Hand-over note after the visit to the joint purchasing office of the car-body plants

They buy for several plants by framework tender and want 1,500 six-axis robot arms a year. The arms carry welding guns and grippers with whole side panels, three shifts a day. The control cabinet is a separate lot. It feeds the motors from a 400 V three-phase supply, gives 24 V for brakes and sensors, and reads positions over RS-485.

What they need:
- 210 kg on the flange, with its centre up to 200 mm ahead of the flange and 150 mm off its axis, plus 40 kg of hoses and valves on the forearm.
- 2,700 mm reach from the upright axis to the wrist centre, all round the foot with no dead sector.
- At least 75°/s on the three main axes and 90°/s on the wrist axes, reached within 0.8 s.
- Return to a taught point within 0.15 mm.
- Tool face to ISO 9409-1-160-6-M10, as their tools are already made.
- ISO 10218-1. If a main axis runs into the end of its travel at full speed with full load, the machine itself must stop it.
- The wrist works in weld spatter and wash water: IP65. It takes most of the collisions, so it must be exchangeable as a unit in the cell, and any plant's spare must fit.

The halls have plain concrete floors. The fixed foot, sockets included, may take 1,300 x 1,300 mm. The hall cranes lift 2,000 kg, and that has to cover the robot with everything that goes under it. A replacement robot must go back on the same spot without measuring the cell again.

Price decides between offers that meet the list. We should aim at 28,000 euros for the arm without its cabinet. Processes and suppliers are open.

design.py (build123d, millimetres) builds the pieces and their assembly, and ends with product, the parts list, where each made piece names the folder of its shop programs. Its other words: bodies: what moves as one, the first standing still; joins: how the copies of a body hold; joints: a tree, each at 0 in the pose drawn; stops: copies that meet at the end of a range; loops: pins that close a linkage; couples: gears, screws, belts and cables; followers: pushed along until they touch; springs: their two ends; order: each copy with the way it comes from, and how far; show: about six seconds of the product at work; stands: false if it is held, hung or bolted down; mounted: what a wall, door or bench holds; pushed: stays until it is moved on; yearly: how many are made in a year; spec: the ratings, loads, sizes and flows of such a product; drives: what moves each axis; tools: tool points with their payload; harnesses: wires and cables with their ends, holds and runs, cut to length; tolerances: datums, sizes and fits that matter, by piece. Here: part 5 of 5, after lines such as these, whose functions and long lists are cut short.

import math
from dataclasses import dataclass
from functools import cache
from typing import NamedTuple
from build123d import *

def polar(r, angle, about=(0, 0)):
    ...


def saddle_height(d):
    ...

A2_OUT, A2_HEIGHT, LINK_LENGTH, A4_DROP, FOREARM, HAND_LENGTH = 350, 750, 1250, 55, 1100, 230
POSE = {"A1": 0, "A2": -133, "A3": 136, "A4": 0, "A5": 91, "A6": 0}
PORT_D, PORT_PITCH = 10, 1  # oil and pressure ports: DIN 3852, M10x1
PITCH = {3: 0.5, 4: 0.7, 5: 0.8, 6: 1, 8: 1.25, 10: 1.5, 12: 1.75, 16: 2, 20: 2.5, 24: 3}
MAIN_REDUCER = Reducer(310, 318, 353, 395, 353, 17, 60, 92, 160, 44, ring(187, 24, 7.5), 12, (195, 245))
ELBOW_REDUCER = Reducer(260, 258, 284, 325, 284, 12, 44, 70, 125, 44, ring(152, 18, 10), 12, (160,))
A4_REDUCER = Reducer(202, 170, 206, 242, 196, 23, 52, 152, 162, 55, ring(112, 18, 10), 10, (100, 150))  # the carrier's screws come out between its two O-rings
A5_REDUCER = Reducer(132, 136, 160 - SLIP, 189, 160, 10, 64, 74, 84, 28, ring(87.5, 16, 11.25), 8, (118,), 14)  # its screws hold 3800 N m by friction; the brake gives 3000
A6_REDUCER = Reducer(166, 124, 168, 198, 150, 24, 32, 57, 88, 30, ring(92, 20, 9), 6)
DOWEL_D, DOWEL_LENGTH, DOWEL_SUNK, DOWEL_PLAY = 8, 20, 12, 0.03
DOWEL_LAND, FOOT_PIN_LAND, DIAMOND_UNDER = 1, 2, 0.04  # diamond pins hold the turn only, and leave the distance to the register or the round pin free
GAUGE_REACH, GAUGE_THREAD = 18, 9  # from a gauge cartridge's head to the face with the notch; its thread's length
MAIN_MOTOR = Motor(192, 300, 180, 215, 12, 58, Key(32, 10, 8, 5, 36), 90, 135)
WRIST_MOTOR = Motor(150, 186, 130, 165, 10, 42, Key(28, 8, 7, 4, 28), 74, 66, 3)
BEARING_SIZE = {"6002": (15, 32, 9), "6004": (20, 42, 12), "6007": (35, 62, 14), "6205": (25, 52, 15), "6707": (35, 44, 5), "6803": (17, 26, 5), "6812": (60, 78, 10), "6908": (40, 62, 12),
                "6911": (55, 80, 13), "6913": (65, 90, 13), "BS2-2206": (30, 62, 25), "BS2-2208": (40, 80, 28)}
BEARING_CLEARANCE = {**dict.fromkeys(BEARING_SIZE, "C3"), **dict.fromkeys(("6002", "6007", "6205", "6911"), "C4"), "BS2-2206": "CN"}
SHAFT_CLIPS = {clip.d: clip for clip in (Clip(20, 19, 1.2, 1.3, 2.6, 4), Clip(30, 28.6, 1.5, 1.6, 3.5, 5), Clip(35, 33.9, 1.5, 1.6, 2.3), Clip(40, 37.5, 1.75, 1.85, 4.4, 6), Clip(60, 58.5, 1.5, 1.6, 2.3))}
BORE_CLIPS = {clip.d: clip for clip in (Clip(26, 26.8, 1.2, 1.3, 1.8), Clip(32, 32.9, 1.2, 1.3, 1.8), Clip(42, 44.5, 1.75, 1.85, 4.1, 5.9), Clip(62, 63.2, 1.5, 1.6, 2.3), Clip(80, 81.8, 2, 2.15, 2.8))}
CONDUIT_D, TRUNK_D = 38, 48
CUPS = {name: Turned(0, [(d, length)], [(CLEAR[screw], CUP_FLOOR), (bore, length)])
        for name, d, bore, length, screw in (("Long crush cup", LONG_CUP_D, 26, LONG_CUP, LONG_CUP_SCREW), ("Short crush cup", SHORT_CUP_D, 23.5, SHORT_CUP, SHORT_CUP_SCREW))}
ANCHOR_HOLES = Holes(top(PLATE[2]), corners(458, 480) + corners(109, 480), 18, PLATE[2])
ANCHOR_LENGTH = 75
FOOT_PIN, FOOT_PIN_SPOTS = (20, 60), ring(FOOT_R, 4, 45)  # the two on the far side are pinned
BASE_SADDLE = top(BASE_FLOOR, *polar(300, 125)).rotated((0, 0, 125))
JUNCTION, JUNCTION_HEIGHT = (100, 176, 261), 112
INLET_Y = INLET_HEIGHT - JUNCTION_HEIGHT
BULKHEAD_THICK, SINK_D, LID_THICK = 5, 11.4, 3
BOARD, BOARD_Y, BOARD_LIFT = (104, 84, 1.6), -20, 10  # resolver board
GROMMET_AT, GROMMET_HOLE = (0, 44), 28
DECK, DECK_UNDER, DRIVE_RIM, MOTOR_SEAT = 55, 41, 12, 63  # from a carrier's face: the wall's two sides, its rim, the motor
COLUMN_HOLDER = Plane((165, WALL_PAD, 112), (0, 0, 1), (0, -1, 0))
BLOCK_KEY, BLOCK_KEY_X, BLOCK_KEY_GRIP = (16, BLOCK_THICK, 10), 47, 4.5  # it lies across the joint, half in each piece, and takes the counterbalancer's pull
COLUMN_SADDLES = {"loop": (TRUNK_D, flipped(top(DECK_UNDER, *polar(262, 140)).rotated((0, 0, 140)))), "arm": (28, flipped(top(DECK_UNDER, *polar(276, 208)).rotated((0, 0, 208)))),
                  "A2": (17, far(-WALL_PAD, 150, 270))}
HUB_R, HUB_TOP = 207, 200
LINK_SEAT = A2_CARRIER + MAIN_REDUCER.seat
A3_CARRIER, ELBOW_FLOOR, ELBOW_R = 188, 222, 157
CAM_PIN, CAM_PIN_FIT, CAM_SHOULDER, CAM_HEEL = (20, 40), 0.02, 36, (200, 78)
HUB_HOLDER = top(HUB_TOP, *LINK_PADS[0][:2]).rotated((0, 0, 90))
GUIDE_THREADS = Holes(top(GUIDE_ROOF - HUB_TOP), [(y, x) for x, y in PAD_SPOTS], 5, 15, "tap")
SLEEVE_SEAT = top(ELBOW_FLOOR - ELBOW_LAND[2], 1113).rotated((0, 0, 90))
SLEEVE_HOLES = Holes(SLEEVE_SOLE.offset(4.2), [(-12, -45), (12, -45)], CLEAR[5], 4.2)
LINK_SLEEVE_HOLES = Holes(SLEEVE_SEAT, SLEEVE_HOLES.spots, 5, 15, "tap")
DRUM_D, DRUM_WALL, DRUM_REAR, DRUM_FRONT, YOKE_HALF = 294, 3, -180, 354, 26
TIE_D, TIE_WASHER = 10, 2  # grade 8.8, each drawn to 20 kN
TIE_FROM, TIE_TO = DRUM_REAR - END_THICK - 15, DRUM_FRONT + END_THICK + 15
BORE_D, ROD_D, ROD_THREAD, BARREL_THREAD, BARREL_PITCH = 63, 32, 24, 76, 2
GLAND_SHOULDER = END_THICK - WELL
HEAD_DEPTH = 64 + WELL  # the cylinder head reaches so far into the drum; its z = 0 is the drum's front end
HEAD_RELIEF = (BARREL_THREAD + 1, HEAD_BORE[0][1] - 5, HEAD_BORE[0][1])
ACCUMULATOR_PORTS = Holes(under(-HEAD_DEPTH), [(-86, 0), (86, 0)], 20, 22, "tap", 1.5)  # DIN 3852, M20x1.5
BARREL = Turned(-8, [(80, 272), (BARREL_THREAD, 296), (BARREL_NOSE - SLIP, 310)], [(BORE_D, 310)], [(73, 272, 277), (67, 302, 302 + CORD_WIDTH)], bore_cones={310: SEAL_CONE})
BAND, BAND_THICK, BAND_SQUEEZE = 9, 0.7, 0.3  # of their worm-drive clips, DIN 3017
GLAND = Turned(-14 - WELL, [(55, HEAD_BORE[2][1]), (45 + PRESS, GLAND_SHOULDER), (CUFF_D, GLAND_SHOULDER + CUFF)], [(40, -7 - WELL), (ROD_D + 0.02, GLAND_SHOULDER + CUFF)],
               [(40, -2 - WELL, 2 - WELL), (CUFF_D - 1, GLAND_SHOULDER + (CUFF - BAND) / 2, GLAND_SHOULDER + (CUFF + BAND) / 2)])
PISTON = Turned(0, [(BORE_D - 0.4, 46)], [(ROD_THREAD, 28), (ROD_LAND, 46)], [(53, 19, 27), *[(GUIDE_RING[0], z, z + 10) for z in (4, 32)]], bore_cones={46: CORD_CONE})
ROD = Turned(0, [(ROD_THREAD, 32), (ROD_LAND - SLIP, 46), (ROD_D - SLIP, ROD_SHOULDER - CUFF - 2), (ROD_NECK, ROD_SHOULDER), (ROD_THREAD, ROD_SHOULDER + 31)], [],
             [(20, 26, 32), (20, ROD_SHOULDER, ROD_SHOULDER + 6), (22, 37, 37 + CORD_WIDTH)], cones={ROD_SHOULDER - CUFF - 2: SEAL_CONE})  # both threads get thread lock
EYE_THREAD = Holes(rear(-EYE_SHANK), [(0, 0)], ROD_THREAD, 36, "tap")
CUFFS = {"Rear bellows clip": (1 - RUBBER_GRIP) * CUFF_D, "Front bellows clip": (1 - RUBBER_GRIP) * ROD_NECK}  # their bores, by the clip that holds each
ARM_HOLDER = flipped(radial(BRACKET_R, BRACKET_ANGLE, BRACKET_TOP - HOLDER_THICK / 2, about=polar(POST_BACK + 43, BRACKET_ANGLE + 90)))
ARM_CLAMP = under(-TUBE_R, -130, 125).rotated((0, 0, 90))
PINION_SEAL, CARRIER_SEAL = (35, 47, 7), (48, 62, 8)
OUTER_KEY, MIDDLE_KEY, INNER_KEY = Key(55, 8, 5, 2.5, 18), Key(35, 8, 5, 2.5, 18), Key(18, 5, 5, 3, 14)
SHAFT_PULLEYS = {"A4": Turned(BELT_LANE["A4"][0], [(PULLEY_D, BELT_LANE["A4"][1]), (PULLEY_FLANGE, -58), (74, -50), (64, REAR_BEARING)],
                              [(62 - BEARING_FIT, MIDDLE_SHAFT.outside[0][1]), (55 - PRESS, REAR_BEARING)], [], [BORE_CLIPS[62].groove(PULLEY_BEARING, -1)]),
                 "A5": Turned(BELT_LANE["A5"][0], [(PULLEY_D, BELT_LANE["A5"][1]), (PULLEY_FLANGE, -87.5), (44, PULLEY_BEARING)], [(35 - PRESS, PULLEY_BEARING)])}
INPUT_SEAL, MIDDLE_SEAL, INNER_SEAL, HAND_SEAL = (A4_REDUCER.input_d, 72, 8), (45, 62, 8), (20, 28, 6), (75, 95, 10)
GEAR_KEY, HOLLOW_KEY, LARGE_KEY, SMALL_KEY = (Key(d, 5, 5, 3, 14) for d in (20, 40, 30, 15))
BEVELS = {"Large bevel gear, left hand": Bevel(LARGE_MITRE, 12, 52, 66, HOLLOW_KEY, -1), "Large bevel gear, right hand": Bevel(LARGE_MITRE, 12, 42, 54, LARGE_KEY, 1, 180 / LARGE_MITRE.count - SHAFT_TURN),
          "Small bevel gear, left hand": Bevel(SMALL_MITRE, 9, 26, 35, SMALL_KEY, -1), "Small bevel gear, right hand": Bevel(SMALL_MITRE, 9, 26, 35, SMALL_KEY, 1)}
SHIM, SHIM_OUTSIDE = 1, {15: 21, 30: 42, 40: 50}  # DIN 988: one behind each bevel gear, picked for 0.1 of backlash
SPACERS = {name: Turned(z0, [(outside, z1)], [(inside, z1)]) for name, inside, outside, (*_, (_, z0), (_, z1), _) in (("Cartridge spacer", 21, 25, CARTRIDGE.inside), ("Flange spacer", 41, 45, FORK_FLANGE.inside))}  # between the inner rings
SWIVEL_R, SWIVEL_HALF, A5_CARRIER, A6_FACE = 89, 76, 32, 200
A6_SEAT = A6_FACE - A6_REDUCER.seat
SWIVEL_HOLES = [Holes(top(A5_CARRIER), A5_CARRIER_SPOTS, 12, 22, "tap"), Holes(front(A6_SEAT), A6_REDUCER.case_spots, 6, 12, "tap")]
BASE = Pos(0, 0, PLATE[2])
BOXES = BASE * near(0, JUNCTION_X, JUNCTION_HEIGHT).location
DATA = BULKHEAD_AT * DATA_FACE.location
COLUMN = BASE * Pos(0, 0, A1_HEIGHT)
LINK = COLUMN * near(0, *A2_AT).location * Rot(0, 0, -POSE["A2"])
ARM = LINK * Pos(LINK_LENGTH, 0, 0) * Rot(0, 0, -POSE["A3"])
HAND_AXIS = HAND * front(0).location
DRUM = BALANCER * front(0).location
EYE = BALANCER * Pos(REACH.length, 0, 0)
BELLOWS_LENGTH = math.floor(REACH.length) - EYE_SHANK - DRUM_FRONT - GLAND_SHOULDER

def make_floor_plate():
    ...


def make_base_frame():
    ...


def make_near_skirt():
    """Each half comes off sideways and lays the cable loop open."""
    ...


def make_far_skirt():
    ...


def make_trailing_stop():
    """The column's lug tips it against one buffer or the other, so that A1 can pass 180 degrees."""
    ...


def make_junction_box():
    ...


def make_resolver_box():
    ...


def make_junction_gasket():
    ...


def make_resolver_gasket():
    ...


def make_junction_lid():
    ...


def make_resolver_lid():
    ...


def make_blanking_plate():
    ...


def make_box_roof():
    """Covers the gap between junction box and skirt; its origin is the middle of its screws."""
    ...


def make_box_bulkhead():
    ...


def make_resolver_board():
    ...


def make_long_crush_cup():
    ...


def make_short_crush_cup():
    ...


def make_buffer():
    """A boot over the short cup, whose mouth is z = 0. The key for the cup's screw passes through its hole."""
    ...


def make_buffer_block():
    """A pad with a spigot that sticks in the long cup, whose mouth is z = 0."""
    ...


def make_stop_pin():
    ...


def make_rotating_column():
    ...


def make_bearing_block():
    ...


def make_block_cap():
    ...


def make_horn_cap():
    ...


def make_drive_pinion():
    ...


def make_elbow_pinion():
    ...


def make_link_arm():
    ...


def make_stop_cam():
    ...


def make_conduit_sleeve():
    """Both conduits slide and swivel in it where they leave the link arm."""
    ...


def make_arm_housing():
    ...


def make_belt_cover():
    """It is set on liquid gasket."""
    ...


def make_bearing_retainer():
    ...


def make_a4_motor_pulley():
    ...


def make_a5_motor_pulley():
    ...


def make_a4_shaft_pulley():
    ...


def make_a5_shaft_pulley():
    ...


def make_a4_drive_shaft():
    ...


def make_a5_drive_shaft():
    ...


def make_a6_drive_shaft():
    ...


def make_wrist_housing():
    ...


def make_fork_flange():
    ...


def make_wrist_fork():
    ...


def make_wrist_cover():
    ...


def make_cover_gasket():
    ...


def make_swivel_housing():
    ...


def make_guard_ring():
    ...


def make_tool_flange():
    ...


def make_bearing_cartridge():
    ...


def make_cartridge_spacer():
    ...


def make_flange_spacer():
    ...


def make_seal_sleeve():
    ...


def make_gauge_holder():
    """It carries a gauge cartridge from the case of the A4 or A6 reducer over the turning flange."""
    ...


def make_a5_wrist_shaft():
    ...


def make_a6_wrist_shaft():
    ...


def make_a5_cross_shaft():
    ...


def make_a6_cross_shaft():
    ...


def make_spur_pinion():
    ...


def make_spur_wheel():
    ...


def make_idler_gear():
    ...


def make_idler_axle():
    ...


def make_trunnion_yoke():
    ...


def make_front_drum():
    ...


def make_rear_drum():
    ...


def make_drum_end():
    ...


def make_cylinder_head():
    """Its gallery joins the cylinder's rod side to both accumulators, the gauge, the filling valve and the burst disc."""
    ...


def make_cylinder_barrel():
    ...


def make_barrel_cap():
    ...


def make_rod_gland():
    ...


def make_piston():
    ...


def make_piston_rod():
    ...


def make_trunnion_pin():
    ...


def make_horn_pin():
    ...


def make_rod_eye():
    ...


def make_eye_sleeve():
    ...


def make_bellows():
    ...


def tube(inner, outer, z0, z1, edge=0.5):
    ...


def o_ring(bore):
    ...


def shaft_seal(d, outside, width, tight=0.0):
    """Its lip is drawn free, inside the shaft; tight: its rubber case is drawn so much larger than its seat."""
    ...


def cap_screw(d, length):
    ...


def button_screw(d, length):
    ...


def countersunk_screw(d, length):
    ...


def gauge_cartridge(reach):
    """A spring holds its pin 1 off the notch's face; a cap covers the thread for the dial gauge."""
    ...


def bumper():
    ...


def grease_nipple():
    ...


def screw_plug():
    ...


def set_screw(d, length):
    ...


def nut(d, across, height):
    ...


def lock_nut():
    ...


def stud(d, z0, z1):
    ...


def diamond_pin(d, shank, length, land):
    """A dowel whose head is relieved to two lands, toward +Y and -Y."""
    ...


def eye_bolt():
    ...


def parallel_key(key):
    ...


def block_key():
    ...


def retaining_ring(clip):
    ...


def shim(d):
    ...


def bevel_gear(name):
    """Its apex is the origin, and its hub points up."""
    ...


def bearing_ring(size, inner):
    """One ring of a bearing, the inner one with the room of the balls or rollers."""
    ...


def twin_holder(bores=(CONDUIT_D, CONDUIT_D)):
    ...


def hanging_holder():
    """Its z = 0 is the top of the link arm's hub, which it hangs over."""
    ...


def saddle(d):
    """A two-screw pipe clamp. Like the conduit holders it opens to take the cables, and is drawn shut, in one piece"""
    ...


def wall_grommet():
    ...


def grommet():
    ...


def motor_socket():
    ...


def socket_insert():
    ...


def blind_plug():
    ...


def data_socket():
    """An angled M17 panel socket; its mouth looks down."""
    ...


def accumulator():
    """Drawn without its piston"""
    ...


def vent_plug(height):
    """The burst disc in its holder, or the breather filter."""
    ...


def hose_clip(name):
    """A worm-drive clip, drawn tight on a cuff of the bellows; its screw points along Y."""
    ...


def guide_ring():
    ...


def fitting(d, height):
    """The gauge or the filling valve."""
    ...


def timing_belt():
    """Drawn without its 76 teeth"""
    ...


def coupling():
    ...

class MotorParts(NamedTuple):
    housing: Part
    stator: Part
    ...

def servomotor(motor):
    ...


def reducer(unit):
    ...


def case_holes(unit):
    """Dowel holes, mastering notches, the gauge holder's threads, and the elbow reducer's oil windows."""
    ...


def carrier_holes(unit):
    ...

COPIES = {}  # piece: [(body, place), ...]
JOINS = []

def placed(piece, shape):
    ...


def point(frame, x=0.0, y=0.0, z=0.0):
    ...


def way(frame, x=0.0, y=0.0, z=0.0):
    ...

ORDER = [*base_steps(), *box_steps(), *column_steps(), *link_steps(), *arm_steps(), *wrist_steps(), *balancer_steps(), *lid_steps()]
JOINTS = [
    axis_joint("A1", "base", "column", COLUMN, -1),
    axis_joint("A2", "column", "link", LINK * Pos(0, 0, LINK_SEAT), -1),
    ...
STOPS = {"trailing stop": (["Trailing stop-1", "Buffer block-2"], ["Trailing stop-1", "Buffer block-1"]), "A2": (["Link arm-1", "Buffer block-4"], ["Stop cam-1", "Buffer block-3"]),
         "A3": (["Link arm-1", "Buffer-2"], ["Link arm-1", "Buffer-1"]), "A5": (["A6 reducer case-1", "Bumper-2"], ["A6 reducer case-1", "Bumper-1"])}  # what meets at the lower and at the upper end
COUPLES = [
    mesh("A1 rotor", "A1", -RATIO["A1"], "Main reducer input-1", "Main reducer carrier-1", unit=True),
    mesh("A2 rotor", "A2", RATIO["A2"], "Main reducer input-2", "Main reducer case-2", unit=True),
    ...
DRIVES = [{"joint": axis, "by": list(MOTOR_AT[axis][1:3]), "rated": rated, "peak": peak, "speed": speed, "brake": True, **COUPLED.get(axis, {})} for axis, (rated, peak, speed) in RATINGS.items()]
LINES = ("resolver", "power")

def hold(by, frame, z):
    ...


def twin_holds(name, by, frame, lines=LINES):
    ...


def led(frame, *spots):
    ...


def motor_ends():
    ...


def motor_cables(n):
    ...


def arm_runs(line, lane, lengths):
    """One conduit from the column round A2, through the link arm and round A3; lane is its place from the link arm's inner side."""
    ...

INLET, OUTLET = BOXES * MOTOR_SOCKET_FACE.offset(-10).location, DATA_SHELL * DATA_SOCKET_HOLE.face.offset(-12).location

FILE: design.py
HARNESSES = [
    {"name": "Cable set", "after": "Horn cap-1",
     "ends": {"motor socket": {"on": "Motor socket-1", "drawn": "Motor socket insert-1", "by": "heavy-duty", "amps": 25, "at": point(INLET), "out": way(INLET, z=-1), "fitted_in_place": True},
              **{f"J{n}": {"board": "Resolver board-1", "ref": f"J{n}", "fitted_in_place": True, "keyed": "by its axis number"} for n in range(1, 7)}, **dict(motor_ends())},
     "holds": {"grommet": {"by": "Grommet-1", "at": point(DATA, *GROMMET_AT, -BULKHEAD_THICK / 2), "along": way(DATA, z=1)},
               "gland": {"by": "Wall grommet-1", "at": point(BOXES, JUNCTION[0] / 2 + 2, INLET_Y), "along": [1, 0, 0]},
               "floor": hold(f"Pipe clamp {TRUNK_D}-1", BASE * BASE_SADDLE.location, saddle_height(TRUNK_D) / 2),
               **{name: hold(f"Pipe clamp {d}-{1 + (d == TRUNK_D)}", COLUMN * face.location, saddle_height(d) / 2) for name, (d, face) in zip(("loop", "under deck", "tower"), COLUMN_SADDLES.values())},
               **twin_holds("column", "Conduit holder-1", COLUMN * COLUMN_HOLDER.location),
               **twin_holds("hub", "Conduit guide-1", LINK * HUB_HOLDER.location),
               **twin_holds("arm", "Conduit holder-2", ARM * ARM_HOLDER.location, LINES[::-1]),
               **twin_holds("motors", "Twin cable clamp-1", ARM * ARM_CLAMP.location)},
     "runs": [["motor socket", 92, "gland"], ["grommet", 165, "gland"], *[[f"J{n}", 165 if n < 4 else 155, "grommet"] for n in range(1, 7)],
              {"via": ["gland", 410, *led(BASE, (-330, 45, 135), (-270, 160, 92)), "floor"], "cover": "braid"},
              # The trunk rolls round the A1 pedestal in a standing U
              {"via": ["floor", 1520, *led(BASE, (*polar(320, 90), 70), (*polar(335, 45), 72), (*polar(340, 8), 195), (*polar(330, 45), 300), (*polar(305, 90), 322)), "loop"], "cover": "conduit 36"},
              *[["loop", 525, *led(COLUMN, (-285, y, 60), (-270, y, 240)), f"A1 {line}"] for line, y in zip(LINES, (0, 20))],
              ["loop", 790, *led(COLUMN, (-270, 40, 60), (-200, 60, 200), (-60, 130, 200), (110, 140, 190)), "tower"], *[["tower", 295, f"A2 {line}"] for line in LINES],
              {"via": ["loop", 355, *led(COLUMN, (-295, 20, 10)), "under deck"], "cover": "braid"},
              *arm_runs("resolver", 0, (475, 645, 1595, 618, 350, 495, 245, 335)), *arm_runs("power", 1, (485, 670, 1670, 668, 325, 455, 230, 305))],
     "cables": [cable for n in range(1, 7) for cable in motor_cables(n)]},
    {"name": "Data lead", "after": "Horn cap-1",
     "ends": {"data socket": {"on": "Data socket-1", "by": "solder", "at": point(OUTLET), "out": way(OUTLET, z=-1), "row": way(OUTLET, x=1), "pitch": 3.5}, "J7": {"board": "Resolver board-1", "ref": "J7"}},
     "runs": [{"via": ["data socket", 80, "J7"], "cover": "twisted"}],
     "wires": [[net, f"data socket.{k}", f"J7.{k}", f"AWG24 {colour}", 0.25] for k, (net, colour) in enumerate((("+24V", "red"), ("GND", "blue"), ("DATA_A", "white"), ("DATA_B", "brown")), 1)]},
]


# ================================================================ the list of pieces
ORANGE, BLACK = "#ee6f1e paint", "#151517 paint"
# The A356 castings come from the foundry heat treated to T6
IRON, ALLOY, STEEL, GEAR_STEEL, SHAFT_STEEL, SHEET = "ductile iron", "aluminium A356", "steel C45", "case-hardening steel 16MnCr5", "alloy steel 42CrMo4", "steel DC01"
MADE = {
    "Floor plate": ("mild steel S235", "#77736c paint"),
    **dict.fromkeys(["Base frame", "Rotating column", "Bearing block", "Link arm", "Stop cam", "Swivel housing"], (IRON, ORANGE)),
    **dict.fromkeys(["Arm housing", "Wrist housing", "Wrist fork"], (ALLOY, ORANGE)),
    "Wrist cover": ("aluminium A380", ORANGE),
    **dict.fromkeys(["Near skirt", "Far skirt", "Front drum", "Rear drum"], (SHEET, BLACK)),
    **dict.fromkeys(["Junction box", "Resolver box"], ("aluminium 6063-T6", BLACK)),
    **dict.fromkeys(["Junction lid", "Resolver lid", "Blanking plate", "Box roof", "Box bulkhead"], ("aluminium 5052-H32", BLACK)),
    "Cover gasket": ("card", "dark grey plastic"),
    "Resolver board": ("FR4", "green plastic"),
    "Trailing stop": ("structural steel S355", BLACK),
    "Belt cover": ("aluminium 5052-H32", ORANGE),
    "Bearing retainer": (SHEET, "zinc steel"),
    "Fork flange": (STEEL, ORANGE),
    **dict.fromkeys(["Buffer", "Buffer block", "Bellows", "Junction gasket", "Resolver gasket"], ("rubber NBR", "black rubber")),
    **dict.fromkeys(["Block cap", "Horn cap"], ("TPE", "black plastic")),
    "Conduit sleeve": ("PA6-GF30", "black plastic"),
    **dict.fromkeys(["Drive pinion", "Elbow pinion", "Spur pinion", "Spur wheel", "Idler gear"], (GEAR_STEEL, "steel")),
    **dict.fromkeys(["A4 motor pulley", "A5 motor pulley"], ("aluminium 7075-T6", "aluminium")),
    **dict.fromkeys(["A4 drive shaft", "A5 drive shaft", "A6 drive shaft", "A5 wrist shaft", "A6 wrist shaft", "A5 cross shaft", "A6 cross shaft", "Idler axle", "Trunnion pin", "Horn pin", "Eye sleeve", "Stop pin"], (SHAFT_STEEL, "steel")),
    **dict.fromkeys(["A4 shaft pulley", "A5 shaft pulley", "Bearing cartridge", *SPACERS, "Piston"], (STEEL, "steel")),
    "Guard ring": ("structural steel S355", ORANGE),
    **dict.fromkeys(["Tool flange", "Rod eye", "Gauge holder"], (STEEL, "blackened steel")),
    **dict.fromkeys(["Trunnion yoke", "Cylinder head", "Drum end"], (IRON, BLACK)),
    "Cylinder barrel": ("structural steel S355", "nickel"),
    "Piston rod": (SHAFT_STEEL, "chrome"),
    "Rod gland": ("phosphor bronze", "bronze"),
    "Seal sleeve": ("bearing steel 100Cr6", "steel"),
    "Barrel cap": ("aluminium 6061-T6", "aluminium"),
    **dict.fromkeys(CUPS, ("mild steel S235", "blackened steel")),
}


def thread(male, d, z0, z1, face=Plane.XY, spot=(0, 0), pitch=None):
    return {"male": male, "d": d, "pitch": pitch or PITCH[d], "from": point(face.location, *spot, z0), "to": point(face.location, *spot, z1)}


def plug_thread(length):
    return thread(True, PORT_D, 0, -length, pitch=PORT_PITCH)


PLANNED_THREADS = {
    "Link arm": [thread(False, 5, 0, -LINK_SLEEVE_HOLES.depth, SLEEVE_SEAT, spot) for spot in SLEEVE_HOLES.spots],
    "Piston rod": [thread(True, ROD_THREAD, 0, ROD.grooves[0][1]), thread(True, ROD_THREAD, ROD.outside[-1][1], ROD.grooves[1][2])],
    "Piston": [thread(False, ROD_THREAD, PISTON.inside[0][1], 0)],
    "Rod eye": [thread(False, ROD_THREAD, 0, -EYE_THREAD.depth, EYE_THREAD.face)],
    "Cylinder barrel": [thread(True, BARREL_THREAD, BARREL.outside[1][1], BARREL.grooves[0][2], pitch=BARREL_PITCH)],
    "Cylinder head": [thread(False, BARREL_THREAD, -HEAD_DEPTH, HEAD_RELIEF[1], pitch=BARREL_PITCH)],
}

# The reducers' screw circles are drilled from the turned registers
TOLERANCES = {"Link arm": {"general": "ISO 2768-mK", "datums": [[0, HUB_R - 8, LINK_SEAT], [0, MAIN_REDUCER.spigot_d / 2, LINK_SEAT + 8]],
                           "features": [{"at": [0, MAIN_REDUCER.spigot_d / 2, LINK_SEAT + 8], "size": "H8", "ra": 1.6},
                                        {"at": [LINK_LENGTH, ELBOW_REDUCER.carrier_d / 2, A3_CARRIER - 4], "size": "H8", "position": 0.3, "ra": 1.6}]},
              "Swivel housing": {"general": "ISO 2768-mK", "datums": [[A6_SEAT, 82, 0], [A6_SEAT - 10, A6_REDUCER.spigot_d / 2, 0]],
                                 "features": [{"at": [A6_SEAT - 10, A6_REDUCER.spigot_d / 2, 0], "size": "H7", "position": 0.05, "ra": 0.8}, {"at": [0, A5_REDUCER.carrier_d / 2, A5_CARRIER + 4], "size": "H7", "position": 0.1, "ra": 0.8},
                                              *[{"at": point(holes.face.location, *spot, -5), "position": 0.15} for holes in SWIVEL_HOLES for spot in holes.spots]]},
              **{f"{axis} shaft pulley": {"features": [{"at": [0, shape.inside[-1][0] / 2, shape.inside[-1][1] - 10], "size": "H7"}]} for axis, shape in SHAFT_PULLEYS.items()}}


def bought(name, grams, finish="steel", material="steel", *threads):
    return {"bought": name, "finish": finish, "material": material, "grams": grams, **({"threads": list(threads)} if threads else {})}


def motor_pieces(title, name, motor, grams):
    looks = [(BLACK, "aluminium"), ("copper", "steel"), ("steel", "steel", thread(False, 8, motor.shaft, motor.shaft - 24)), ("steel",), ("blackened steel",), ("brass",)]
    return {f"{title} {part}": bought(name, g, *look) for part, g, look in zip(MotorParts._fields, grams, looks)}


def reducer_pieces(title, name, unit, grams):
    case, carrier = ([thread(False, holes.d, 0, -holes.depth, holes.face, spot) for holes in sets if holes.kind in ("tap", "nut") for spot in holes.spots] for sets in (case_holes(unit), carrier_holes(unit)))
    looks = {"case": (ORANGE, "steel", *case), "carrier": (ORANGE, "steel", *carrier), "input": (), "main bearing": (), "oil seal": ("black rubber", "rubber"), "O-ring": ("black rubber", "rubber")}
    return {f"{title} {part}": bought(name, g, *look) for (part, look), g in zip(looks.items(), grams)}


BEARING_GRAMS = {"6002": 30, "6004": 69, "6007": 153, "6205": 128, "6707": 15, "6803": 8, "6812": 104, "6908": 112, "6911": 185, "6913": 206, "BS2-2206": 340, "BS2-2208": 570}
PAINTED_OVER = ("M16x55", "M12x55", "M10x180", "M8x25", "M6x35", "M5x20", "M12x75")  # these screws are in place when the robot is painted
PIECES = {
    **{name: {"folder": name.lower().replace(" ", "_"), "material": material, "finish": finish, **({"threads": PLANNED_THREADS[name]} if name in PLANNED_THREADS else {})} for name, (material, finish) in MADE.items()},
    # The motors are named by rated power, stall torque and highest speed
    **motor_pieces("Main motor", "AC servomotor 400 V 5.4 kW 27 N m 3600 rpm with resolver and 24 V brake 60 N m", MAIN_MOTOR, (5500, 11500, 6200, 250, 2500, 200)),
    **motor_pieces("Wrist motor", "AC servomotor 400 V 2.2 kW 8 N m 3600 rpm with resolver and 24 V brake 18 N m", WRIST_MOTOR, (2600, 4300, 2400, 200, 1200, 200)),
    **reducer_pieces("Main reducer", "cycloidal reducer size 700, 7000 N m, 201:1 (A1) and 236:1 (A2), with tapered-roller main bearings for 30 kN m of tilt", MAIN_REDUCER, (23000, 72000, 1300, 1600, 100, 10)),
    **reducer_pieces("Elbow reducer", "cycloidal reducer size 500, 4900 N m, 219:1, with angular-contact main bearings", ELBOW_REDUCER, (11700, 41300, 950, 1300, 80, 8)),
    **reducer_pieces("A4 reducer", "hollow-shaft cycloidal reducer 1600 N m, 179:1, with main bearings", A4_REDUCER, (11500, 13500, 2200, 750, 50, 5)),
    **reducer_pieces("A5 reducer", "cycloidal reducer size 160 x 84, 1200 N m at 5 rpm, 2200 N m at start and stop, 89:1, with main bearings", A5_REDUCER, (2500, 8000, 430, 420, 40, 5)),
    **reducer_pieces("A6 reducer", "cycloidal reducer 800 N m, 59:1, with main bearings", A6_REDUCER, (4600, 7200, 770, 330, 30, 4)),
    **{f"Bearing {size} {ring_name} ring": bought(f"{'spherical roller' if size.startswith('BS2') else 'ball'} bearing {size}-2RS {BEARING_CLEARANCE[size]} {'x'.join(map(str, BEARING_SIZE[size]))}", round(share * grams))
       for size, grams in BEARING_GRAMS.items() for ring_name, share in (("outer", 0.6), ("inner", 0.4))},

    **{name: bought(f"ground spiral mitre gear, case-hardened, module {gear.teeth.module}, {gear.teeth.count} teeth, {name.split(', ')[1]}, bore {gear.key.d} N7 with keyway", grams)
       for (name, gear), grams in zip(BEVELS.items(), (440, 370, 85, 85))},
    **{f"Shim {d}": bought(f"shim ring DIN 988 {d}x{outside}x{SHIM}", round((outside ** 2 - d ** 2) * SHIM / 162, 1)) for d, outside in SHIM_OUTSIDE.items()},
    **{clip.name: {**bought(f"{standard if clip.lug else plain} {clip.d}x{clip.thick}", round(clip.d * clip.width * clip.thick / 45, 1), "blackened steel", "spring steel"), "flexible": True}
       for clips, standard, plain in ((SHAFT_CLIPS, "retaining ring DIN 471", "snap ring for shafts SW"), (BORE_CLIPS, "retaining ring DIN 472", "snap ring for bores SB")) for clip in clips.values()},
    **{name: {"bought": "ISO4762 " + size, "finish": ORANGE if size in PAINTED_OVER else "blackened steel"} for name in COPIES if name.startswith("Screw M") for size in [name.split()[1].rstrip(",")]},
    **{name: {"bought": "ORING " + name.split()[1], "finish": "black rubber", "material": "rubber NBR"} for name in COPIES if name.startswith("O-ring")},
    "Earth screw": {"bought": "ISO4762 M8x16", "finish": "zinc steel"},
    "Washer M8": {"bought": "ISO7089 M8"},
    "Screw M24x70": bought("socket cap screw DIN 912, M24 x 70, 10.9", 330, "zinc steel", "steel", thread(True, 24, 0, -70)),
    "Skirt screw": {"bought": "ISO7380 M6x12", "finish": "blackened steel"},
    "Countersunk screw": {"bought": "ISO10642 M5x16"},
    "Drain screw": {"bought": "ISO4026 M8x12"},  # set in thread sealant
    "Tie rod": {"bought": f"ROD M{TIE_D}x{TIE_TO - TIE_FROM}", "finish": BLACK},
    "Lock nut M10": {"bought": "ISO7040 M10", "finish": BLACK},
    "Washer M10": {"bought": "ISO7089 M10", "finish": BLACK},
    "Plate screw": {"bought": "ISO7380 M3x6", "finish": ORANGE},
    "Pad screw": {"bought": "ISO7380 M10x12", "finish": ORANGE},
    "Nut M16": {"bought": "ISO4032 M16"},
    "Washer M16": {"bought": "ISO7089 M16"},
    "Washer M24": {"bought": "ISO7089 M24"},
    "Drum pin": {"bought": "ISO2338 6x50"},
    "Block key": bought(f"parallel key DIN 6885 D {BLOCK_KEY[0]}x{BLOCK_KEY[2]}x{BLOCK_KEY[1]}", 45, ORANGE),
    "Locating pin": bought(f"hardened and ground diamond locating pin {DOWEL_D} x {DOWEL_LENGTH}, shank p6, head e8, lands {DOWEL_LAND} wide", 7),
    "Foot pin": {"bought": f"ISO2338 {FOOT_PIN[0]}x{FOOT_PIN[1]}"},
    "Diamond foot pin": bought(f"hardened and ground diamond locating pin {FOOT_PIN[0]} x {FOOT_PIN[1]}, shank p6, head e7, lands {FOOT_PIN_LAND} wide", 116),
    "Cam pin": bought(f"hardened dowel pin ISO 8734 {CAM_PIN[0]} m6 x {CAM_PIN[1]}", 98),
    "Anchor stud": bought("bonded floor anchor M16, the part above the floor", 120, "zinc steel", "steel", thread(True, 16, ANCHOR_LENGTH, 0)),
    "Gauge cartridge": bought("mastering gauge cartridge M12 with cap, 18 long", 16, "steel", "steel", thread(True, 12, 0, -GAUGE_THREAD)),
    "Long gauge cartridge": bought("mastering gauge cartridge M12 with cap, 72 long", 40, "steel", "steel", thread(True, 12, 0, -GAUGE_THREAD)),
    "Bumper": bought("stop buffer 30 x 15, polyurethane rubber 92 Shore A, stud M8", 25, "black rubber", "rubber", thread(True, 8, 0, -9)),
    "Grease nipple": bought("grease nipple DIN 71412 A M6", 3, "zinc steel", "steel", thread(True, 6, 0, -5)),
    "Screw plug": bought("screw plug DIN 908 M10x1 with bonded seal", 7, ORANGE, "steel", plug_thread(7)),
    "Gallery plug": bought("hydraulic blanking plug M10x1 with collar and NBR sealing ring, DIN 3852 form E, 400 bar", 7, "zinc steel", "steel", plug_thread(7)),
    "Burst disc": bought("screw-in burst disc 280 bar, M10x1 with sealing ring", 18, "zinc steel", "steel", plug_thread(8)),
    "Breather filter": bought("sintered bronze breather filter M10x1, 20 um", 15, "bronze", "brass", plug_thread(8)),
    "Socket plug": bought("taper socket plug DIN 906 M10x1, coated with sealant", 4, ORANGE, "steel", plug_thread(8)),
    "Bung": bought("rubber bung for an 8 mm hole", 0.5, ORANGE, "rubber"),
    "Eye bolt": bought("lifting eye bolt DIN 580 M12", 180, "zinc steel", "steel", thread(True, 12, 0, -20)),
    "Key 5x5x14": bought("parallel key DIN 6885 A 5x5x14", 3),
    "Key 8x5x18": bought("parallel key DIN 6885-3 A 8x5x18", 5),
    "Timing belt": bought("toothed belt HTD 608-8M-20", 70, "black rubber", "rubber"),
    "Coupling": bought("keyed sleeve coupling, bores 28 and 18", 420),
    **{name: bought(f"radial shaft seal {'x'.join(map(str, size))} FKM", grams, "black rubber", "rubber") for name, size, grams in (
        ("Pinion seal", PINION_SEAL, 11), ("Carrier seal", CARRIER_SEAL, 18), ("Input seal", INPUT_SEAL, 25), ("Middle shaft seal", MIDDLE_SEAL, 21), ("Inner shaft seal", INNER_SEAL, 4), ("Hand seal", HAND_SEAL, 48))},
    **{name: bought(f"worm-drive hose clip DIN 3017 A {span}, {BAND} wide", grams, "zinc steel") for name, span, grams in zip(CUFFS, ("32-50", "25-40"), (22, 20))},
    "Rod seal": bought("hydraulic rod seal 32x40x6 NBR", 3, "black rubber", "rubber"),
    "Piston seal": bought("hydraulic piston seal 63x53x7 NBR with back-up ring", 8, "black rubber", "rubber"),
    "Guide ring": {**bought("piston guide band 9.7x1.5, bronze-filled PTFE, cut for a 63 bore", 9, "brown plastic", "PTFE"), "flexible": True},
    "Accumulator": bought("piston accumulator 1 l, 300 bar, nitrogen precharge 115 bar, port M20x1.5 with sealing ring", 7100, BLACK, "steel", thread(True, ACCUMULATOR_PORTS.d, 0, -14, pitch=ACCUMULATOR_PORTS.pitch)),
    "Pressure gauge": bought("pressure gauge 40 mm, 0 to 400 bar, rear port M10x1 with sealing ring", 70, BLACK, "steel", plug_thread(8)),
    "Filling valve": bought("oil filling valve M10x1 with sealing ring and cap, 400 bar", 30, BLACK, "steel", plug_thread(8)),
    "Conduit holder": bought("twin holder clamp for corrugated conduit 28", 170, "black plastic", "PA6"),
    "Twin cable clamp": bought("twin cable clamp, 25 and 13 mm", 220, "black plastic", "PA6"),
    "Blind plug": bought("blind plug M16", 2, "black plastic", "PA6", thread(True, 16, 0, -6)),
    "Conduit guide": bought("twin holder clamp with two M5 inserts for corrugated conduit 28", 150, "black plastic", "PA6", *[thread(False, 5, 0, -GUIDE_THREADS.depth, GUIDE_THREADS.face, spot) for spot in GUIDE_THREADS.spots]),
    **{name: bought(f"two-screw pipe clamp, {name.split()[-1]} mm", 60, "black plastic", "PP") for name in COPIES if name.startswith("Pipe clamp")},
    "Wall grommet": bought("rubber wall grommet 36x50", 25, "black rubber", "rubber"),
    "Grommet": bought("cable grommet 16x28", 7, "black rubber", "rubber"),
    "Board spacer": bought("spacer 3.2x6x10", 1.7, "nickel", "brass"),
    "Motor socket": bought("heavy-duty panel socket, 36 poles, 690 V 25 A, with screen frame", 220, BLACK, "aluminium"),
    "Motor socket insert": bought("heavy-duty panel socket, 36 poles, 690 V 25 A, with screen frame", 90, "grey plastic", "PC"),
    "Data socket": bought("angled panel socket M17, 4 poles", 70, "nickel", "zinc", thread(True, 20, 0, -12, pitch=1.5)),
    "Socket nut": bought("lock nut M20 x 1.5", 6, "nickel", "brass", thread(False, 20, 0, 4, pitch=1.5)),
}

if __name__ == "__main__":
    assembly = Compound(children=[
        *placed("Floor plate", make_floor_plate()),  # Floor plate
        *placed("Anchor stud", stud(16, 0, ANCHOR_LENGTH)),  # Anchor stud
        *placed("Washer M16", tube(17, 30, 0, 3, 0)),  # Washer M16
        *placed("Nut M16", nut(16, 24, 14.8)),  # Nut M16
        *placed("Foot pin", stud(FOOT_PIN[0], 0, FOOT_PIN[1])),  # Foot pin
        *placed("Diamond foot pin", diamond_pin(FOOT_PIN[0], FOOT_PIN[1] / 2, FOOT_PIN[1], FOOT_PIN_LAND)),  # Diamond foot pin
        *placed("Base frame", make_base_frame()),  # Base frame
        *placed("Washer M24", tube(25, 44, 0, 4, 0)),  # Washer M24
        *placed("Screw M24x70", cap_screw(24, 70)),  # Screw M24x70
        *placed("Long crush cup", make_long_crush_cup()),  # Long crush cup
        *placed("Buffer block", make_buffer_block()),  # Buffer block
        *placed("Screw M8x18, thread lock", cap_screw(8, 18)),  # Screw M8x18, thread lock
        *placed("Trailing stop", make_trailing_stop()),  # Trailing stop
        *placed("Stop pin", make_stop_pin()),  # Stop pin
        *placed("Socket plug", set_screw(PORT_D, 8)),  # Socket plug
        *placed("Locating pin", diamond_pin(DOWEL_D, DOWEL_SUNK, DOWEL_LENGTH, DOWEL_LAND)),  # Locating pin
        *placed("Washer M8", tube(8.4, 16, 0, 1.6, 0)),  # Washer M8
        *placed("Earth screw", cap_screw(8, 16)),  # Earth screw
        *placed("Pipe clamp 48", saddle(48)),  # Pipe clamp 48
        *placed("Screw M6x70", cap_screw(6, 70)),  # Screw M6x70
        *placed("Main reducer case", reducer(MAIN_REDUCER).case),  # Main reducer case
        *placed("Main reducer carrier", reducer(MAIN_REDUCER).carrier),  # Main reducer carrier
        *placed("Main reducer input", reducer(MAIN_REDUCER).input),  # Main reducer input
        *placed("Main reducer oil seal", reducer(MAIN_REDUCER).seal),  # Main reducer oil seal
        *placed("Main reducer O-ring", reducer(MAIN_REDUCER).o_ring),  # Main reducer O-ring
        *placed("Main reducer main bearing", reducer(MAIN_REDUCER).bearing),  # Main reducer main bearing
        *placed("Screw M12x55", cap_screw(12, 55)),  # Screw M12x55
        *placed("O-ring 195x3", o_ring(195)),  # O-ring 195x3
        *placed("O-ring 245x3", o_ring(245)),  # O-ring 245x3
        *placed("Carrier seal", shaft_seal(*CARRIER_SEAL)),  # Carrier seal
        *placed("Junction box", make_junction_box()),  # Junction box
        *placed("Wall grommet", wall_grommet()),  # Wall grommet
        *placed("Motor socket", motor_socket()),  # Motor socket
        *placed("Motor socket insert", socket_insert()),  # Motor socket insert
        *placed("Screw M5x12", cap_screw(5, 12)),  # Screw M5x12
        *placed("Screw M8x16", cap_screw(8, 16)),  # Screw M8x16
        *placed("Blind plug", blind_plug()),  # Blind plug
        *placed("Junction gasket", make_junction_gasket()),  # Junction gasket
        *placed("Box bulkhead", make_box_bulkhead()),  # Box bulkhead
        *placed("Countersunk screw", countersunk_screw(5, 16)),  # Countersunk screw
        *placed("Grommet", grommet()),  # Grommet
        *placed("Board spacer", tube(3.2, 6, 0, BOARD_LIFT, 0)),  # Board spacer
        *placed("Resolver board", make_resolver_board()),  # Resolver board
        *placed("Screw M3x16", cap_screw(3, 16)),  # Screw M3x16
        *placed("Resolver gasket", make_resolver_gasket()),  # Resolver gasket
        *placed("Resolver box", make_resolver_box()),  # Resolver box
        *placed("Data socket", data_socket()),  # Data socket
        *placed("Socket nut", nut(20, 24, 4)),  # Socket nut
        *placed("Rotating column", make_rotating_column()),  # Rotating column
        *placed("Pipe clamp 28", saddle(28)),  # Pipe clamp 28
        *placed("Screw M6x50", cap_screw(6, 50)),  # Screw M6x50
        *placed("Pipe clamp 17", saddle(17)),  # Pipe clamp 17
        *placed("Conduit holder", twin_holder()),  # Conduit holder
        *placed("Pad screw", button_screw(10, 12)),  # Pad screw
        *placed("Long gauge cartridge", gauge_cartridge(DECK + MAIN_REDUCER.nose)),  # Long gauge cartridge
        *placed("Screw M16x80", cap_screw(16, 80)),  # Screw M16x80
        *placed("Main motor housing", servomotor(MAIN_MOTOR).housing),  # Main motor housing
        *placed("Main motor stator", servomotor(MAIN_MOTOR).stator),  # Main motor stator
        *placed("Main motor rotor", servomotor(MAIN_MOTOR).rotor),  # Main motor rotor
        *placed("Main motor brake", servomotor(MAIN_MOTOR).brake),  # Main motor brake
        *placed("Main motor resolver", servomotor(MAIN_MOTOR).resolver),  # Main motor resolver
        *placed("Main motor bearing", servomotor(MAIN_MOTOR).bearing),  # Main motor bearing
        *placed("Drive pinion", make_drive_pinion()),  # Drive pinion
        *placed("Screw M8x85, thread lock", cap_screw(8, 85)),  # Screw M8x85, thread lock
        *placed("Screw M12x35", cap_screw(12, 35)),  # Screw M12x35
        *placed("Link arm", make_link_arm()),  # Link arm
        *placed("Cam pin", stud(CAM_PIN[0] + CAM_PIN_FIT, 0, CAM_PIN[1])),  # Cam pin
        *placed("Stop cam", make_stop_cam()),  # Stop cam
        *placed("Screw M12x45", cap_screw(12, 45)),  # Screw M12x45
        *placed("Conduit guide", hanging_holder()),  # Conduit guide
        *placed("Screw M5x30", cap_screw(5, 30)),  # Screw M5x30
        *placed("Arm housing", make_arm_housing()),  # Arm housing
        *placed("Twin cable clamp", twin_holder(bores=(13, 25))),  # Twin cable clamp
        *placed("Bearing 6911 outer ring", bearing_ring("6911", inner=False)),  # Bearing 6911 outer ring
        *placed("Bearing 6911 inner ring", bearing_ring("6911", inner=True)),  # Bearing 6911 inner ring
        *placed("Bearing retainer", make_bearing_retainer()),  # Bearing retainer
        *placed("A4 drive shaft", make_a4_drive_shaft()),  # A4 drive shaft
        *placed("Bearing 6812 outer ring", bearing_ring("6812", inner=False)),  # Bearing 6812 outer ring
        *placed("Bearing 6812 inner ring", bearing_ring("6812", inner=True)),  # Bearing 6812 inner ring
        *placed("Snap ring 60", retaining_ring(SHAFT_CLIPS[60])),  # Snap ring 60
        *placed("Key 8x5x18", parallel_key(OUTER_KEY)),  # Key 8x5x18
        *placed("A4 shaft pulley", make_a4_shaft_pulley()),  # A4 shaft pulley
        *placed("Bearing 6007 outer ring", bearing_ring("6007", inner=False)),  # Bearing 6007 outer ring
        *placed("Bearing 6007 inner ring", bearing_ring("6007", inner=True)),  # Bearing 6007 inner ring
        *placed("Snap ring 62", retaining_ring(BORE_CLIPS[62])),  # Snap ring 62
        *placed("A5 drive shaft", make_a5_drive_shaft()),  # A5 drive shaft
        *placed("Bearing 6803 outer ring", bearing_ring("6803", inner=False)),  # Bearing 6803 outer ring
        *placed("Bearing 6803 inner ring", bearing_ring("6803", inner=True)),  # Bearing 6803 inner ring
        *placed("Snap ring 26", retaining_ring(BORE_CLIPS[26])),  # Snap ring 26
        *placed("Bearing 6707 outer ring", bearing_ring("6707", inner=False)),  # Bearing 6707 outer ring
        *placed("Bearing 6707 inner ring", bearing_ring("6707", inner=True)),  # Bearing 6707 inner ring
        *placed("Snap ring 35", retaining_ring(SHAFT_CLIPS[35])),  # Snap ring 35
        *placed("A5 shaft pulley", make_a5_shaft_pulley()),  # A5 shaft pulley
        *placed("Timing belt", timing_belt()),  # Timing belt
        *placed("Wrist motor housing", servomotor(WRIST_MOTOR).housing),  # Wrist motor housing
        *placed("Wrist motor stator", servomotor(WRIST_MOTOR).stator),  # Wrist motor stator
        *placed("Wrist motor rotor", servomotor(WRIST_MOTOR).rotor),  # Wrist motor rotor
        *placed("Wrist motor brake", servomotor(WRIST_MOTOR).brake),  # Wrist motor brake
        *placed("Wrist motor resolver", servomotor(WRIST_MOTOR).resolver),  # Wrist motor resolver
        *placed("Wrist motor bearing", servomotor(WRIST_MOTOR).bearing),  # Wrist motor bearing
        *placed("A4 motor pulley", make_a4_motor_pulley()),  # A4 motor pulley
        *placed("Screw M8x25, thread lock", cap_screw(8, 25)),  # Screw M8x25, thread lock
        *placed("Screw M10x35", cap_screw(10, 35)),  # Screw M10x35
        *placed("A5 motor pulley", make_a5_motor_pulley()),  # A5 motor pulley
        *placed("A6 drive shaft", make_a6_drive_shaft()),  # A6 drive shaft
        *placed("Coupling", coupling()),  # Coupling
        *placed("Key 5x5x14", parallel_key(GEAR_KEY)),  # Key 5x5x14
        *placed("Belt cover", make_belt_cover()),  # Belt cover
        *placed("Pinion seal", shaft_seal(*PINION_SEAL)),  # Pinion seal
        *placed("Elbow reducer case", reducer(ELBOW_REDUCER).case),  # Elbow reducer case
        *placed("Elbow reducer carrier", reducer(ELBOW_REDUCER).carrier),  # Elbow reducer carrier
        *placed("Elbow reducer input", reducer(ELBOW_REDUCER).input),  # Elbow reducer input
        *placed("Elbow reducer oil seal", reducer(ELBOW_REDUCER).seal),  # Elbow reducer oil seal
        *placed("Elbow reducer O-ring", reducer(ELBOW_REDUCER).o_ring),  # Elbow reducer O-ring
        *placed("Elbow reducer main bearing", reducer(ELBOW_REDUCER).bearing),  # Elbow reducer main bearing
        *placed("Screw M12x50", cap_screw(12, 50)),  # Screw M12x50
        *placed("O-ring 160x3", o_ring(160)),  # O-ring 160x3
        *placed("Elbow pinion", make_elbow_pinion()),  # Elbow pinion
        *placed("Short crush cup", make_short_crush_cup()),  # Short crush cup
        *placed("Buffer", make_buffer()),  # Buffer
        *placed("Bung", stud(9, -8, 0)),  # Bung
        *placed("Gauge cartridge", gauge_cartridge(GAUGE_REACH)),  # Gauge cartridge
        *placed("Conduit sleeve", make_conduit_sleeve()),  # Conduit sleeve
        *placed("Screw M16x55", cap_screw(16, 55)),  # Screw M16x55
        *placed("Wrist fork", make_wrist_fork()),  # Wrist fork
        *placed("Drain screw", set_screw(8, 12)),  # Drain screw
        *placed("Bumper", bumper()),  # Bumper
        *placed("Plate screw", button_screw(3, 6)),  # Plate screw
        *placed("Swivel housing", make_swivel_housing()),  # Swivel housing
        *placed("Bearing 6913 outer ring", bearing_ring("6913", inner=False)),  # Bearing 6913 outer ring
        *placed("Bearing 6913 inner ring", bearing_ring("6913", inner=True)),  # Bearing 6913 inner ring
        *placed("Hand seal", shaft_seal(*HAND_SEAL)),  # Hand seal
        *placed("A6 reducer case", reducer(A6_REDUCER).case),  # A6 reducer case
        *placed("A6 reducer carrier", reducer(A6_REDUCER).carrier),  # A6 reducer carrier
        *placed("A6 reducer input", reducer(A6_REDUCER).input),  # A6 reducer input
        *placed("A6 reducer oil seal", reducer(A6_REDUCER).seal),  # A6 reducer oil seal
        *placed("A6 reducer O-ring", reducer(A6_REDUCER).o_ring),  # A6 reducer O-ring
        *placed("A6 reducer main bearing", reducer(A6_REDUCER).bearing),  # A6 reducer main bearing
        *placed("Bearing 6205 outer ring", bearing_ring("6205", inner=False)),  # Bearing 6205 outer ring
        *placed("Bearing 6205 inner ring", bearing_ring("6205", inner=True)),  # Bearing 6205 inner ring
        *placed("Shim 15", shim(15)),  # Shim 15
        *placed("Small bevel gear, left hand", bevel_gear("Small bevel gear, left hand")),  # Small bevel gear, left hand
        *placed("Screw M6x35", cap_screw(6, 35)),  # Screw M6x35
        *placed("Guard ring", make_guard_ring()),  # Guard ring
        *placed("Tool flange", make_tool_flange()),  # Tool flange
        *placed("A5 reducer case", reducer(A5_REDUCER).case),  # A5 reducer case
        *placed("A5 reducer carrier", reducer(A5_REDUCER).carrier),  # A5 reducer carrier
        *placed("A5 reducer input", reducer(A5_REDUCER).input),  # A5 reducer input
        *placed("A5 reducer oil seal", reducer(A5_REDUCER).seal),  # A5 reducer oil seal
        *placed("A5 reducer O-ring", reducer(A5_REDUCER).o_ring),  # A5 reducer O-ring
        *placed("A5 reducer main bearing", reducer(A5_REDUCER).bearing),  # A5 reducer main bearing
        *placed("Spur wheel", make_spur_wheel()),  # Spur wheel
        *placed("Retaining ring 20", retaining_ring(SHAFT_CLIPS[20])),  # Retaining ring 20
        *placed("O-ring 118x3", o_ring(118)),  # O-ring 118x3
        *placed("Screw M12x90", cap_screw(12, 90)),  # Screw M12x90
        *placed("Bearing cartridge", make_bearing_cartridge()),  # Bearing cartridge
        *placed("A6 cross shaft", make_a6_cross_shaft()),  # A6 cross shaft
        *placed("Bearing 6004 outer ring", bearing_ring("6004", inner=False)),  # Bearing 6004 outer ring
        *placed("Bearing 6004 inner ring", bearing_ring("6004", inner=True)),  # Bearing 6004 inner ring
        *placed("Cartridge spacer", make_cartridge_spacer()),  # Cartridge spacer
        *placed("O-ring 85x3", o_ring(85)),  # O-ring 85x3
        *placed("Small bevel gear, right hand", bevel_gear("Small bevel gear, right hand")),  # Small bevel gear, right hand
        *placed("Screw M6x20, thread lock", cap_screw(6, 20)),  # Screw M6x20, thread lock
        *placed("Fork flange", make_fork_flange()),  # Fork flange
        *placed("Bearing 6908 outer ring", bearing_ring("6908", inner=False)),  # Bearing 6908 outer ring
        *placed("Bearing 6908 inner ring", bearing_ring("6908", inner=True)),  # Bearing 6908 inner ring
        *placed("A5 wrist shaft", make_a5_wrist_shaft()),  # A5 wrist shaft
        *placed("Middle shaft seal", shaft_seal(*MIDDLE_SEAL)),  # Middle shaft seal
        *placed("Flange spacer", make_flange_spacer()),  # Flange spacer
        *placed("Shim 40", shim(40)),  # Shim 40
        *placed("Large bevel gear, left hand", bevel_gear("Large bevel gear, left hand")),  # Large bevel gear, left hand
        *placed("Bearing 6002 outer ring", bearing_ring("6002", inner=False)),  # Bearing 6002 outer ring
        *placed("Bearing 6002 inner ring", bearing_ring("6002", inner=True)),  # Bearing 6002 inner ring
        *placed("Snap ring 32", retaining_ring(BORE_CLIPS[32])),  # Snap ring 32
        *placed("A6 wrist shaft", make_a6_wrist_shaft()),  # A6 wrist shaft
        *placed("Seal sleeve", make_seal_sleeve()),  # Seal sleeve
        *placed("Inner shaft seal", shaft_seal(*INNER_SEAL, tight=0.15)),  # Inner shaft seal
        *placed("A5 cross shaft", make_a5_cross_shaft()),  # A5 cross shaft
        *placed("Shim 30", shim(30)),  # Shim 30
        *placed("Large bevel gear, right hand", bevel_gear("Large bevel gear, right hand")),  # Large bevel gear, right hand
        *placed("Spur pinion", make_spur_pinion()),  # Spur pinion
        *placed("Idler axle", make_idler_axle()),  # Idler axle
        *placed("Idler gear", make_idler_gear()),  # Idler gear
        *placed("Retaining ring 42", retaining_ring(BORE_CLIPS[42])),  # Retaining ring 42
        *placed("Cover gasket", make_cover_gasket()),  # Cover gasket
        *placed("Wrist cover", make_wrist_cover()),  # Wrist cover
        *placed("Screw M5x20", cap_screw(5, 20)),  # Screw M5x20
        *placed("Screw plug", screw_plug()),  # Screw plug
        *placed("A4 reducer case", reducer(A4_REDUCER).case),  # A4 reducer case
        *placed("A4 reducer carrier", reducer(A4_REDUCER).carrier),  # A4 reducer carrier
        *placed("A4 reducer input", reducer(A4_REDUCER).input),  # A4 reducer input
        *placed("A4 reducer oil seal", reducer(A4_REDUCER).seal),  # A4 reducer oil seal
        *placed("A4 reducer O-ring", reducer(A4_REDUCER).o_ring),  # A4 reducer O-ring
        *placed("A4 reducer main bearing", reducer(A4_REDUCER).bearing),  # A4 reducer main bearing
        *placed("O-ring 100x3", o_ring(100)),  # O-ring 100x3
        *placed("O-ring 150x3", o_ring(150)),  # O-ring 150x3
        *placed("Screw M10x180", cap_screw(10, 180)),  # Screw M10x180
        *placed("Wrist housing", make_wrist_housing()),  # Wrist housing
        *placed("Input seal", shaft_seal(*INPUT_SEAL)),  # Input seal
        *placed("Gauge holder", make_gauge_holder()),  # Gauge holder
        *placed("Screw M5x25", cap_screw(5, 25)),  # Screw M5x25
        *placed("Cylinder head", make_cylinder_head()),  # Cylinder head
        *placed("Rod gland", make_rod_gland()),  # Rod gland
        *placed("O-ring 40x3", o_ring(40)),  # O-ring 40x3
        *placed("Rod seal", tube(ROD_D - 1.4, GLAND.inside[0][0], 0, 6)),  # Rod seal
        *placed("Gallery plug", screw_plug()),  # Gallery plug
        *placed("Burst disc", vent_plug(16)),  # Burst disc
        *placed("Piston rod", make_piston_rod()),  # Piston rod
        *placed("O-ring 22x3", o_ring(22)),  # O-ring 22x3
        *placed("Piston", make_piston()),  # Piston
        *placed("Piston seal", tube(PISTON.grooves[0][0], BORE_D + 1.4, 0, 7)),  # Piston seal
        *placed("Guide ring", guide_ring()),  # Guide ring
        *placed("Cylinder barrel", make_cylinder_barrel()),  # Cylinder barrel
        *placed("O-ring 67x3", o_ring(67)),  # O-ring 67x3
        *placed("Barrel cap", make_barrel_cap()),  # Barrel cap
        *placed("Breather filter", vent_plug(12)),  # Breather filter
        *placed("Accumulator", accumulator()),  # Accumulator
        *placed("Filling valve", fitting(18, 16)),  # Filling valve
        *placed("Pressure gauge", fitting(40, 18)),  # Pressure gauge
        *placed("Front drum", make_front_drum()),  # Front drum
        *placed("Trunnion yoke", make_trunnion_yoke()),  # Trunnion yoke
        *placed("Drum pin", stud(6, 0, 50)),  # Drum pin
        *placed("Rear drum", make_rear_drum()),  # Rear drum
        *placed("Drum end", make_drum_end()),  # Drum end
        *placed("Tie rod", stud(TIE_D, TIE_FROM - TIE_TO, 0)),  # Tie rod
        *placed("Washer M10", tube(10.5, 20, 0, TIE_WASHER, 0)),  # Washer M10
        *placed("Lock nut M10", lock_nut()),  # Lock nut M10
        *placed("Bellows", make_bellows()),  # Bellows
        *placed("Rear bellows clip", hose_clip("Rear bellows clip")),  # Rear bellows clip
        *placed("Front bellows clip", hose_clip("Front bellows clip")),  # Front bellows clip
        *placed("Rod eye", make_rod_eye()),  # Rod eye
        *placed("Bearing BS2-2208 outer ring", bearing_ring("BS2-2208", inner=False)),  # Bearing BS2-2208 outer ring
        *placed("Bearing BS2-2208 inner ring", bearing_ring("BS2-2208", inner=True)),  # Bearing BS2-2208 inner ring
        *placed("Snap ring 80", retaining_ring(BORE_CLIPS[80])),  # Snap ring 80
        *placed("Eye sleeve", make_eye_sleeve()),  # Eye sleeve
        *placed("Retaining ring 40", retaining_ring(SHAFT_CLIPS[40])),  # Retaining ring 40
        *placed("Grease nipple", grease_nipple()),  # Grease nipple
        *placed("Block key", block_key()),  # Block key
        *placed("Bearing block", make_bearing_block()),  # Bearing block
        *placed("Screw M12x75", cap_screw(12, 75)),  # Screw M12x75
        *placed("Eye bolt", eye_bolt()),  # Eye bolt
        *placed("Trunnion pin", make_trunnion_pin()),  # Trunnion pin
        *placed("Bearing BS2-2206 outer ring", bearing_ring("BS2-2206", inner=False)),  # Bearing BS2-2206 outer ring
        *placed("Bearing BS2-2206 inner ring", bearing_ring("BS2-2206", inner=True)),  # Bearing BS2-2206 inner ring
        *placed("Retaining ring 30", retaining_ring(SHAFT_CLIPS[30])),  # Retaining ring 30
        *placed("Screw M8x100, thread lock", cap_screw(8, 100)),  # Screw M8x100, thread lock
        *placed("Block cap", make_block_cap()),  # Block cap
        *placed("Horn pin", make_horn_pin()),  # Horn pin
        *placed("Screw M8x120, thread lock", cap_screw(8, 120)),  # Screw M8x120, thread lock
        *placed("Horn cap", make_horn_cap()),  # Horn cap
        *placed("Near skirt", make_near_skirt()),  # Near skirt
        *placed("Far skirt", make_far_skirt()),  # Far skirt
        *placed("Skirt screw", button_screw(6, 12)),  # Skirt screw
        *placed("Resolver lid", make_resolver_lid()),  # Resolver lid
        *placed("Screw M5x110", cap_screw(5, 110)),  # Screw M5x110
        *placed("Junction lid", make_junction_lid()),  # Junction lid
        *placed("Box roof", make_box_roof()),  # Box roof
        *placed("Blanking plate", make_blanking_plate()),  # Blanking plate
    ])

product = {
    "name": "Six-axis industrial robot arm, 210 kg",
    "yearly": 1500,
    "pieces": PIECES,
    "bodies": {body: [f"{piece}-{k}" for piece, copies in COPIES.items() for k, (on, _) in enumerate(copies, 1) if on == body] for body in ["base"] + [joint["moves"] for joint in JOINTS]},
    "joins": JOINS,
    "joints": JOINTS,
    "stops": [{"joint": joint["name"], "at": end, "between": pair} for joint in JOINTS if joint["name"] in STOPS for end, pair in zip(joint["range"], STOPS[joint["name"]])],
    "loops": [{"between": ["rod", "link"], "at": point(EYE), "axis": [0, 1, 0]}],
    "couples": COUPLES,
    "followers": [{"joint": "trailing stop", "between": ["Trailing stop-1", "Rotating column-1"], "pushed": True}],
    "springs": [{"copy": "Bellows-1", "from": ["drum", point(DRUM, z=DRUM_FRONT + GLAND_SHOULDER)], "to": ["rod", point(DRUM, z=DRUM_FRONT + GLAND_SHOULDER + BELLOWS_LENGTH)]}],
    "harnesses": HARNESSES,
    "drives": DRIVES,
    "tools": [{"on": "Tool flange-1", "at": point(HAND_AXIS, z=HAND_LENGTH), "payload_kg": 210}],
    "order": ORDER,
    "tolerances": TOLERANCES,
    "show": [{"move": {"A2": 43, "A3": -46, "A5": -60}, "seconds": 1},
             {"move": {"A1": 60, "A2": 85, "A3": -50, "A5": -39, "A6": 90}, "seconds": 1.2},
             {"move": {"A1": 0, "A2": 45, "A3": -70, "A4": 90, "A5": -130, "A6": 0}, "seconds": 1.3},
             {"move": {"A1": -70, "A2": 80, "A3": -60, "A4": 0, "A5": -24, "A6": -180}, "seconds": 1.3},
             {"move": dict.fromkeys(POSE, 0), "seconds": 1.4}],
    "stands": False,
    "mounted": ["Floor plate-1"] + [f"Anchor stud-{k}" for k in range(1, len(ANCHOR_HOLES.spots) + 1)],
    "spec": {"grams": 1267000 + 381000,  # the robot and its floor plate
             "mates": [["Tool flange-1", "PCD 160"]], "loads": [{"in": "Cylinder barrel-1", "bar": 216}]},
}
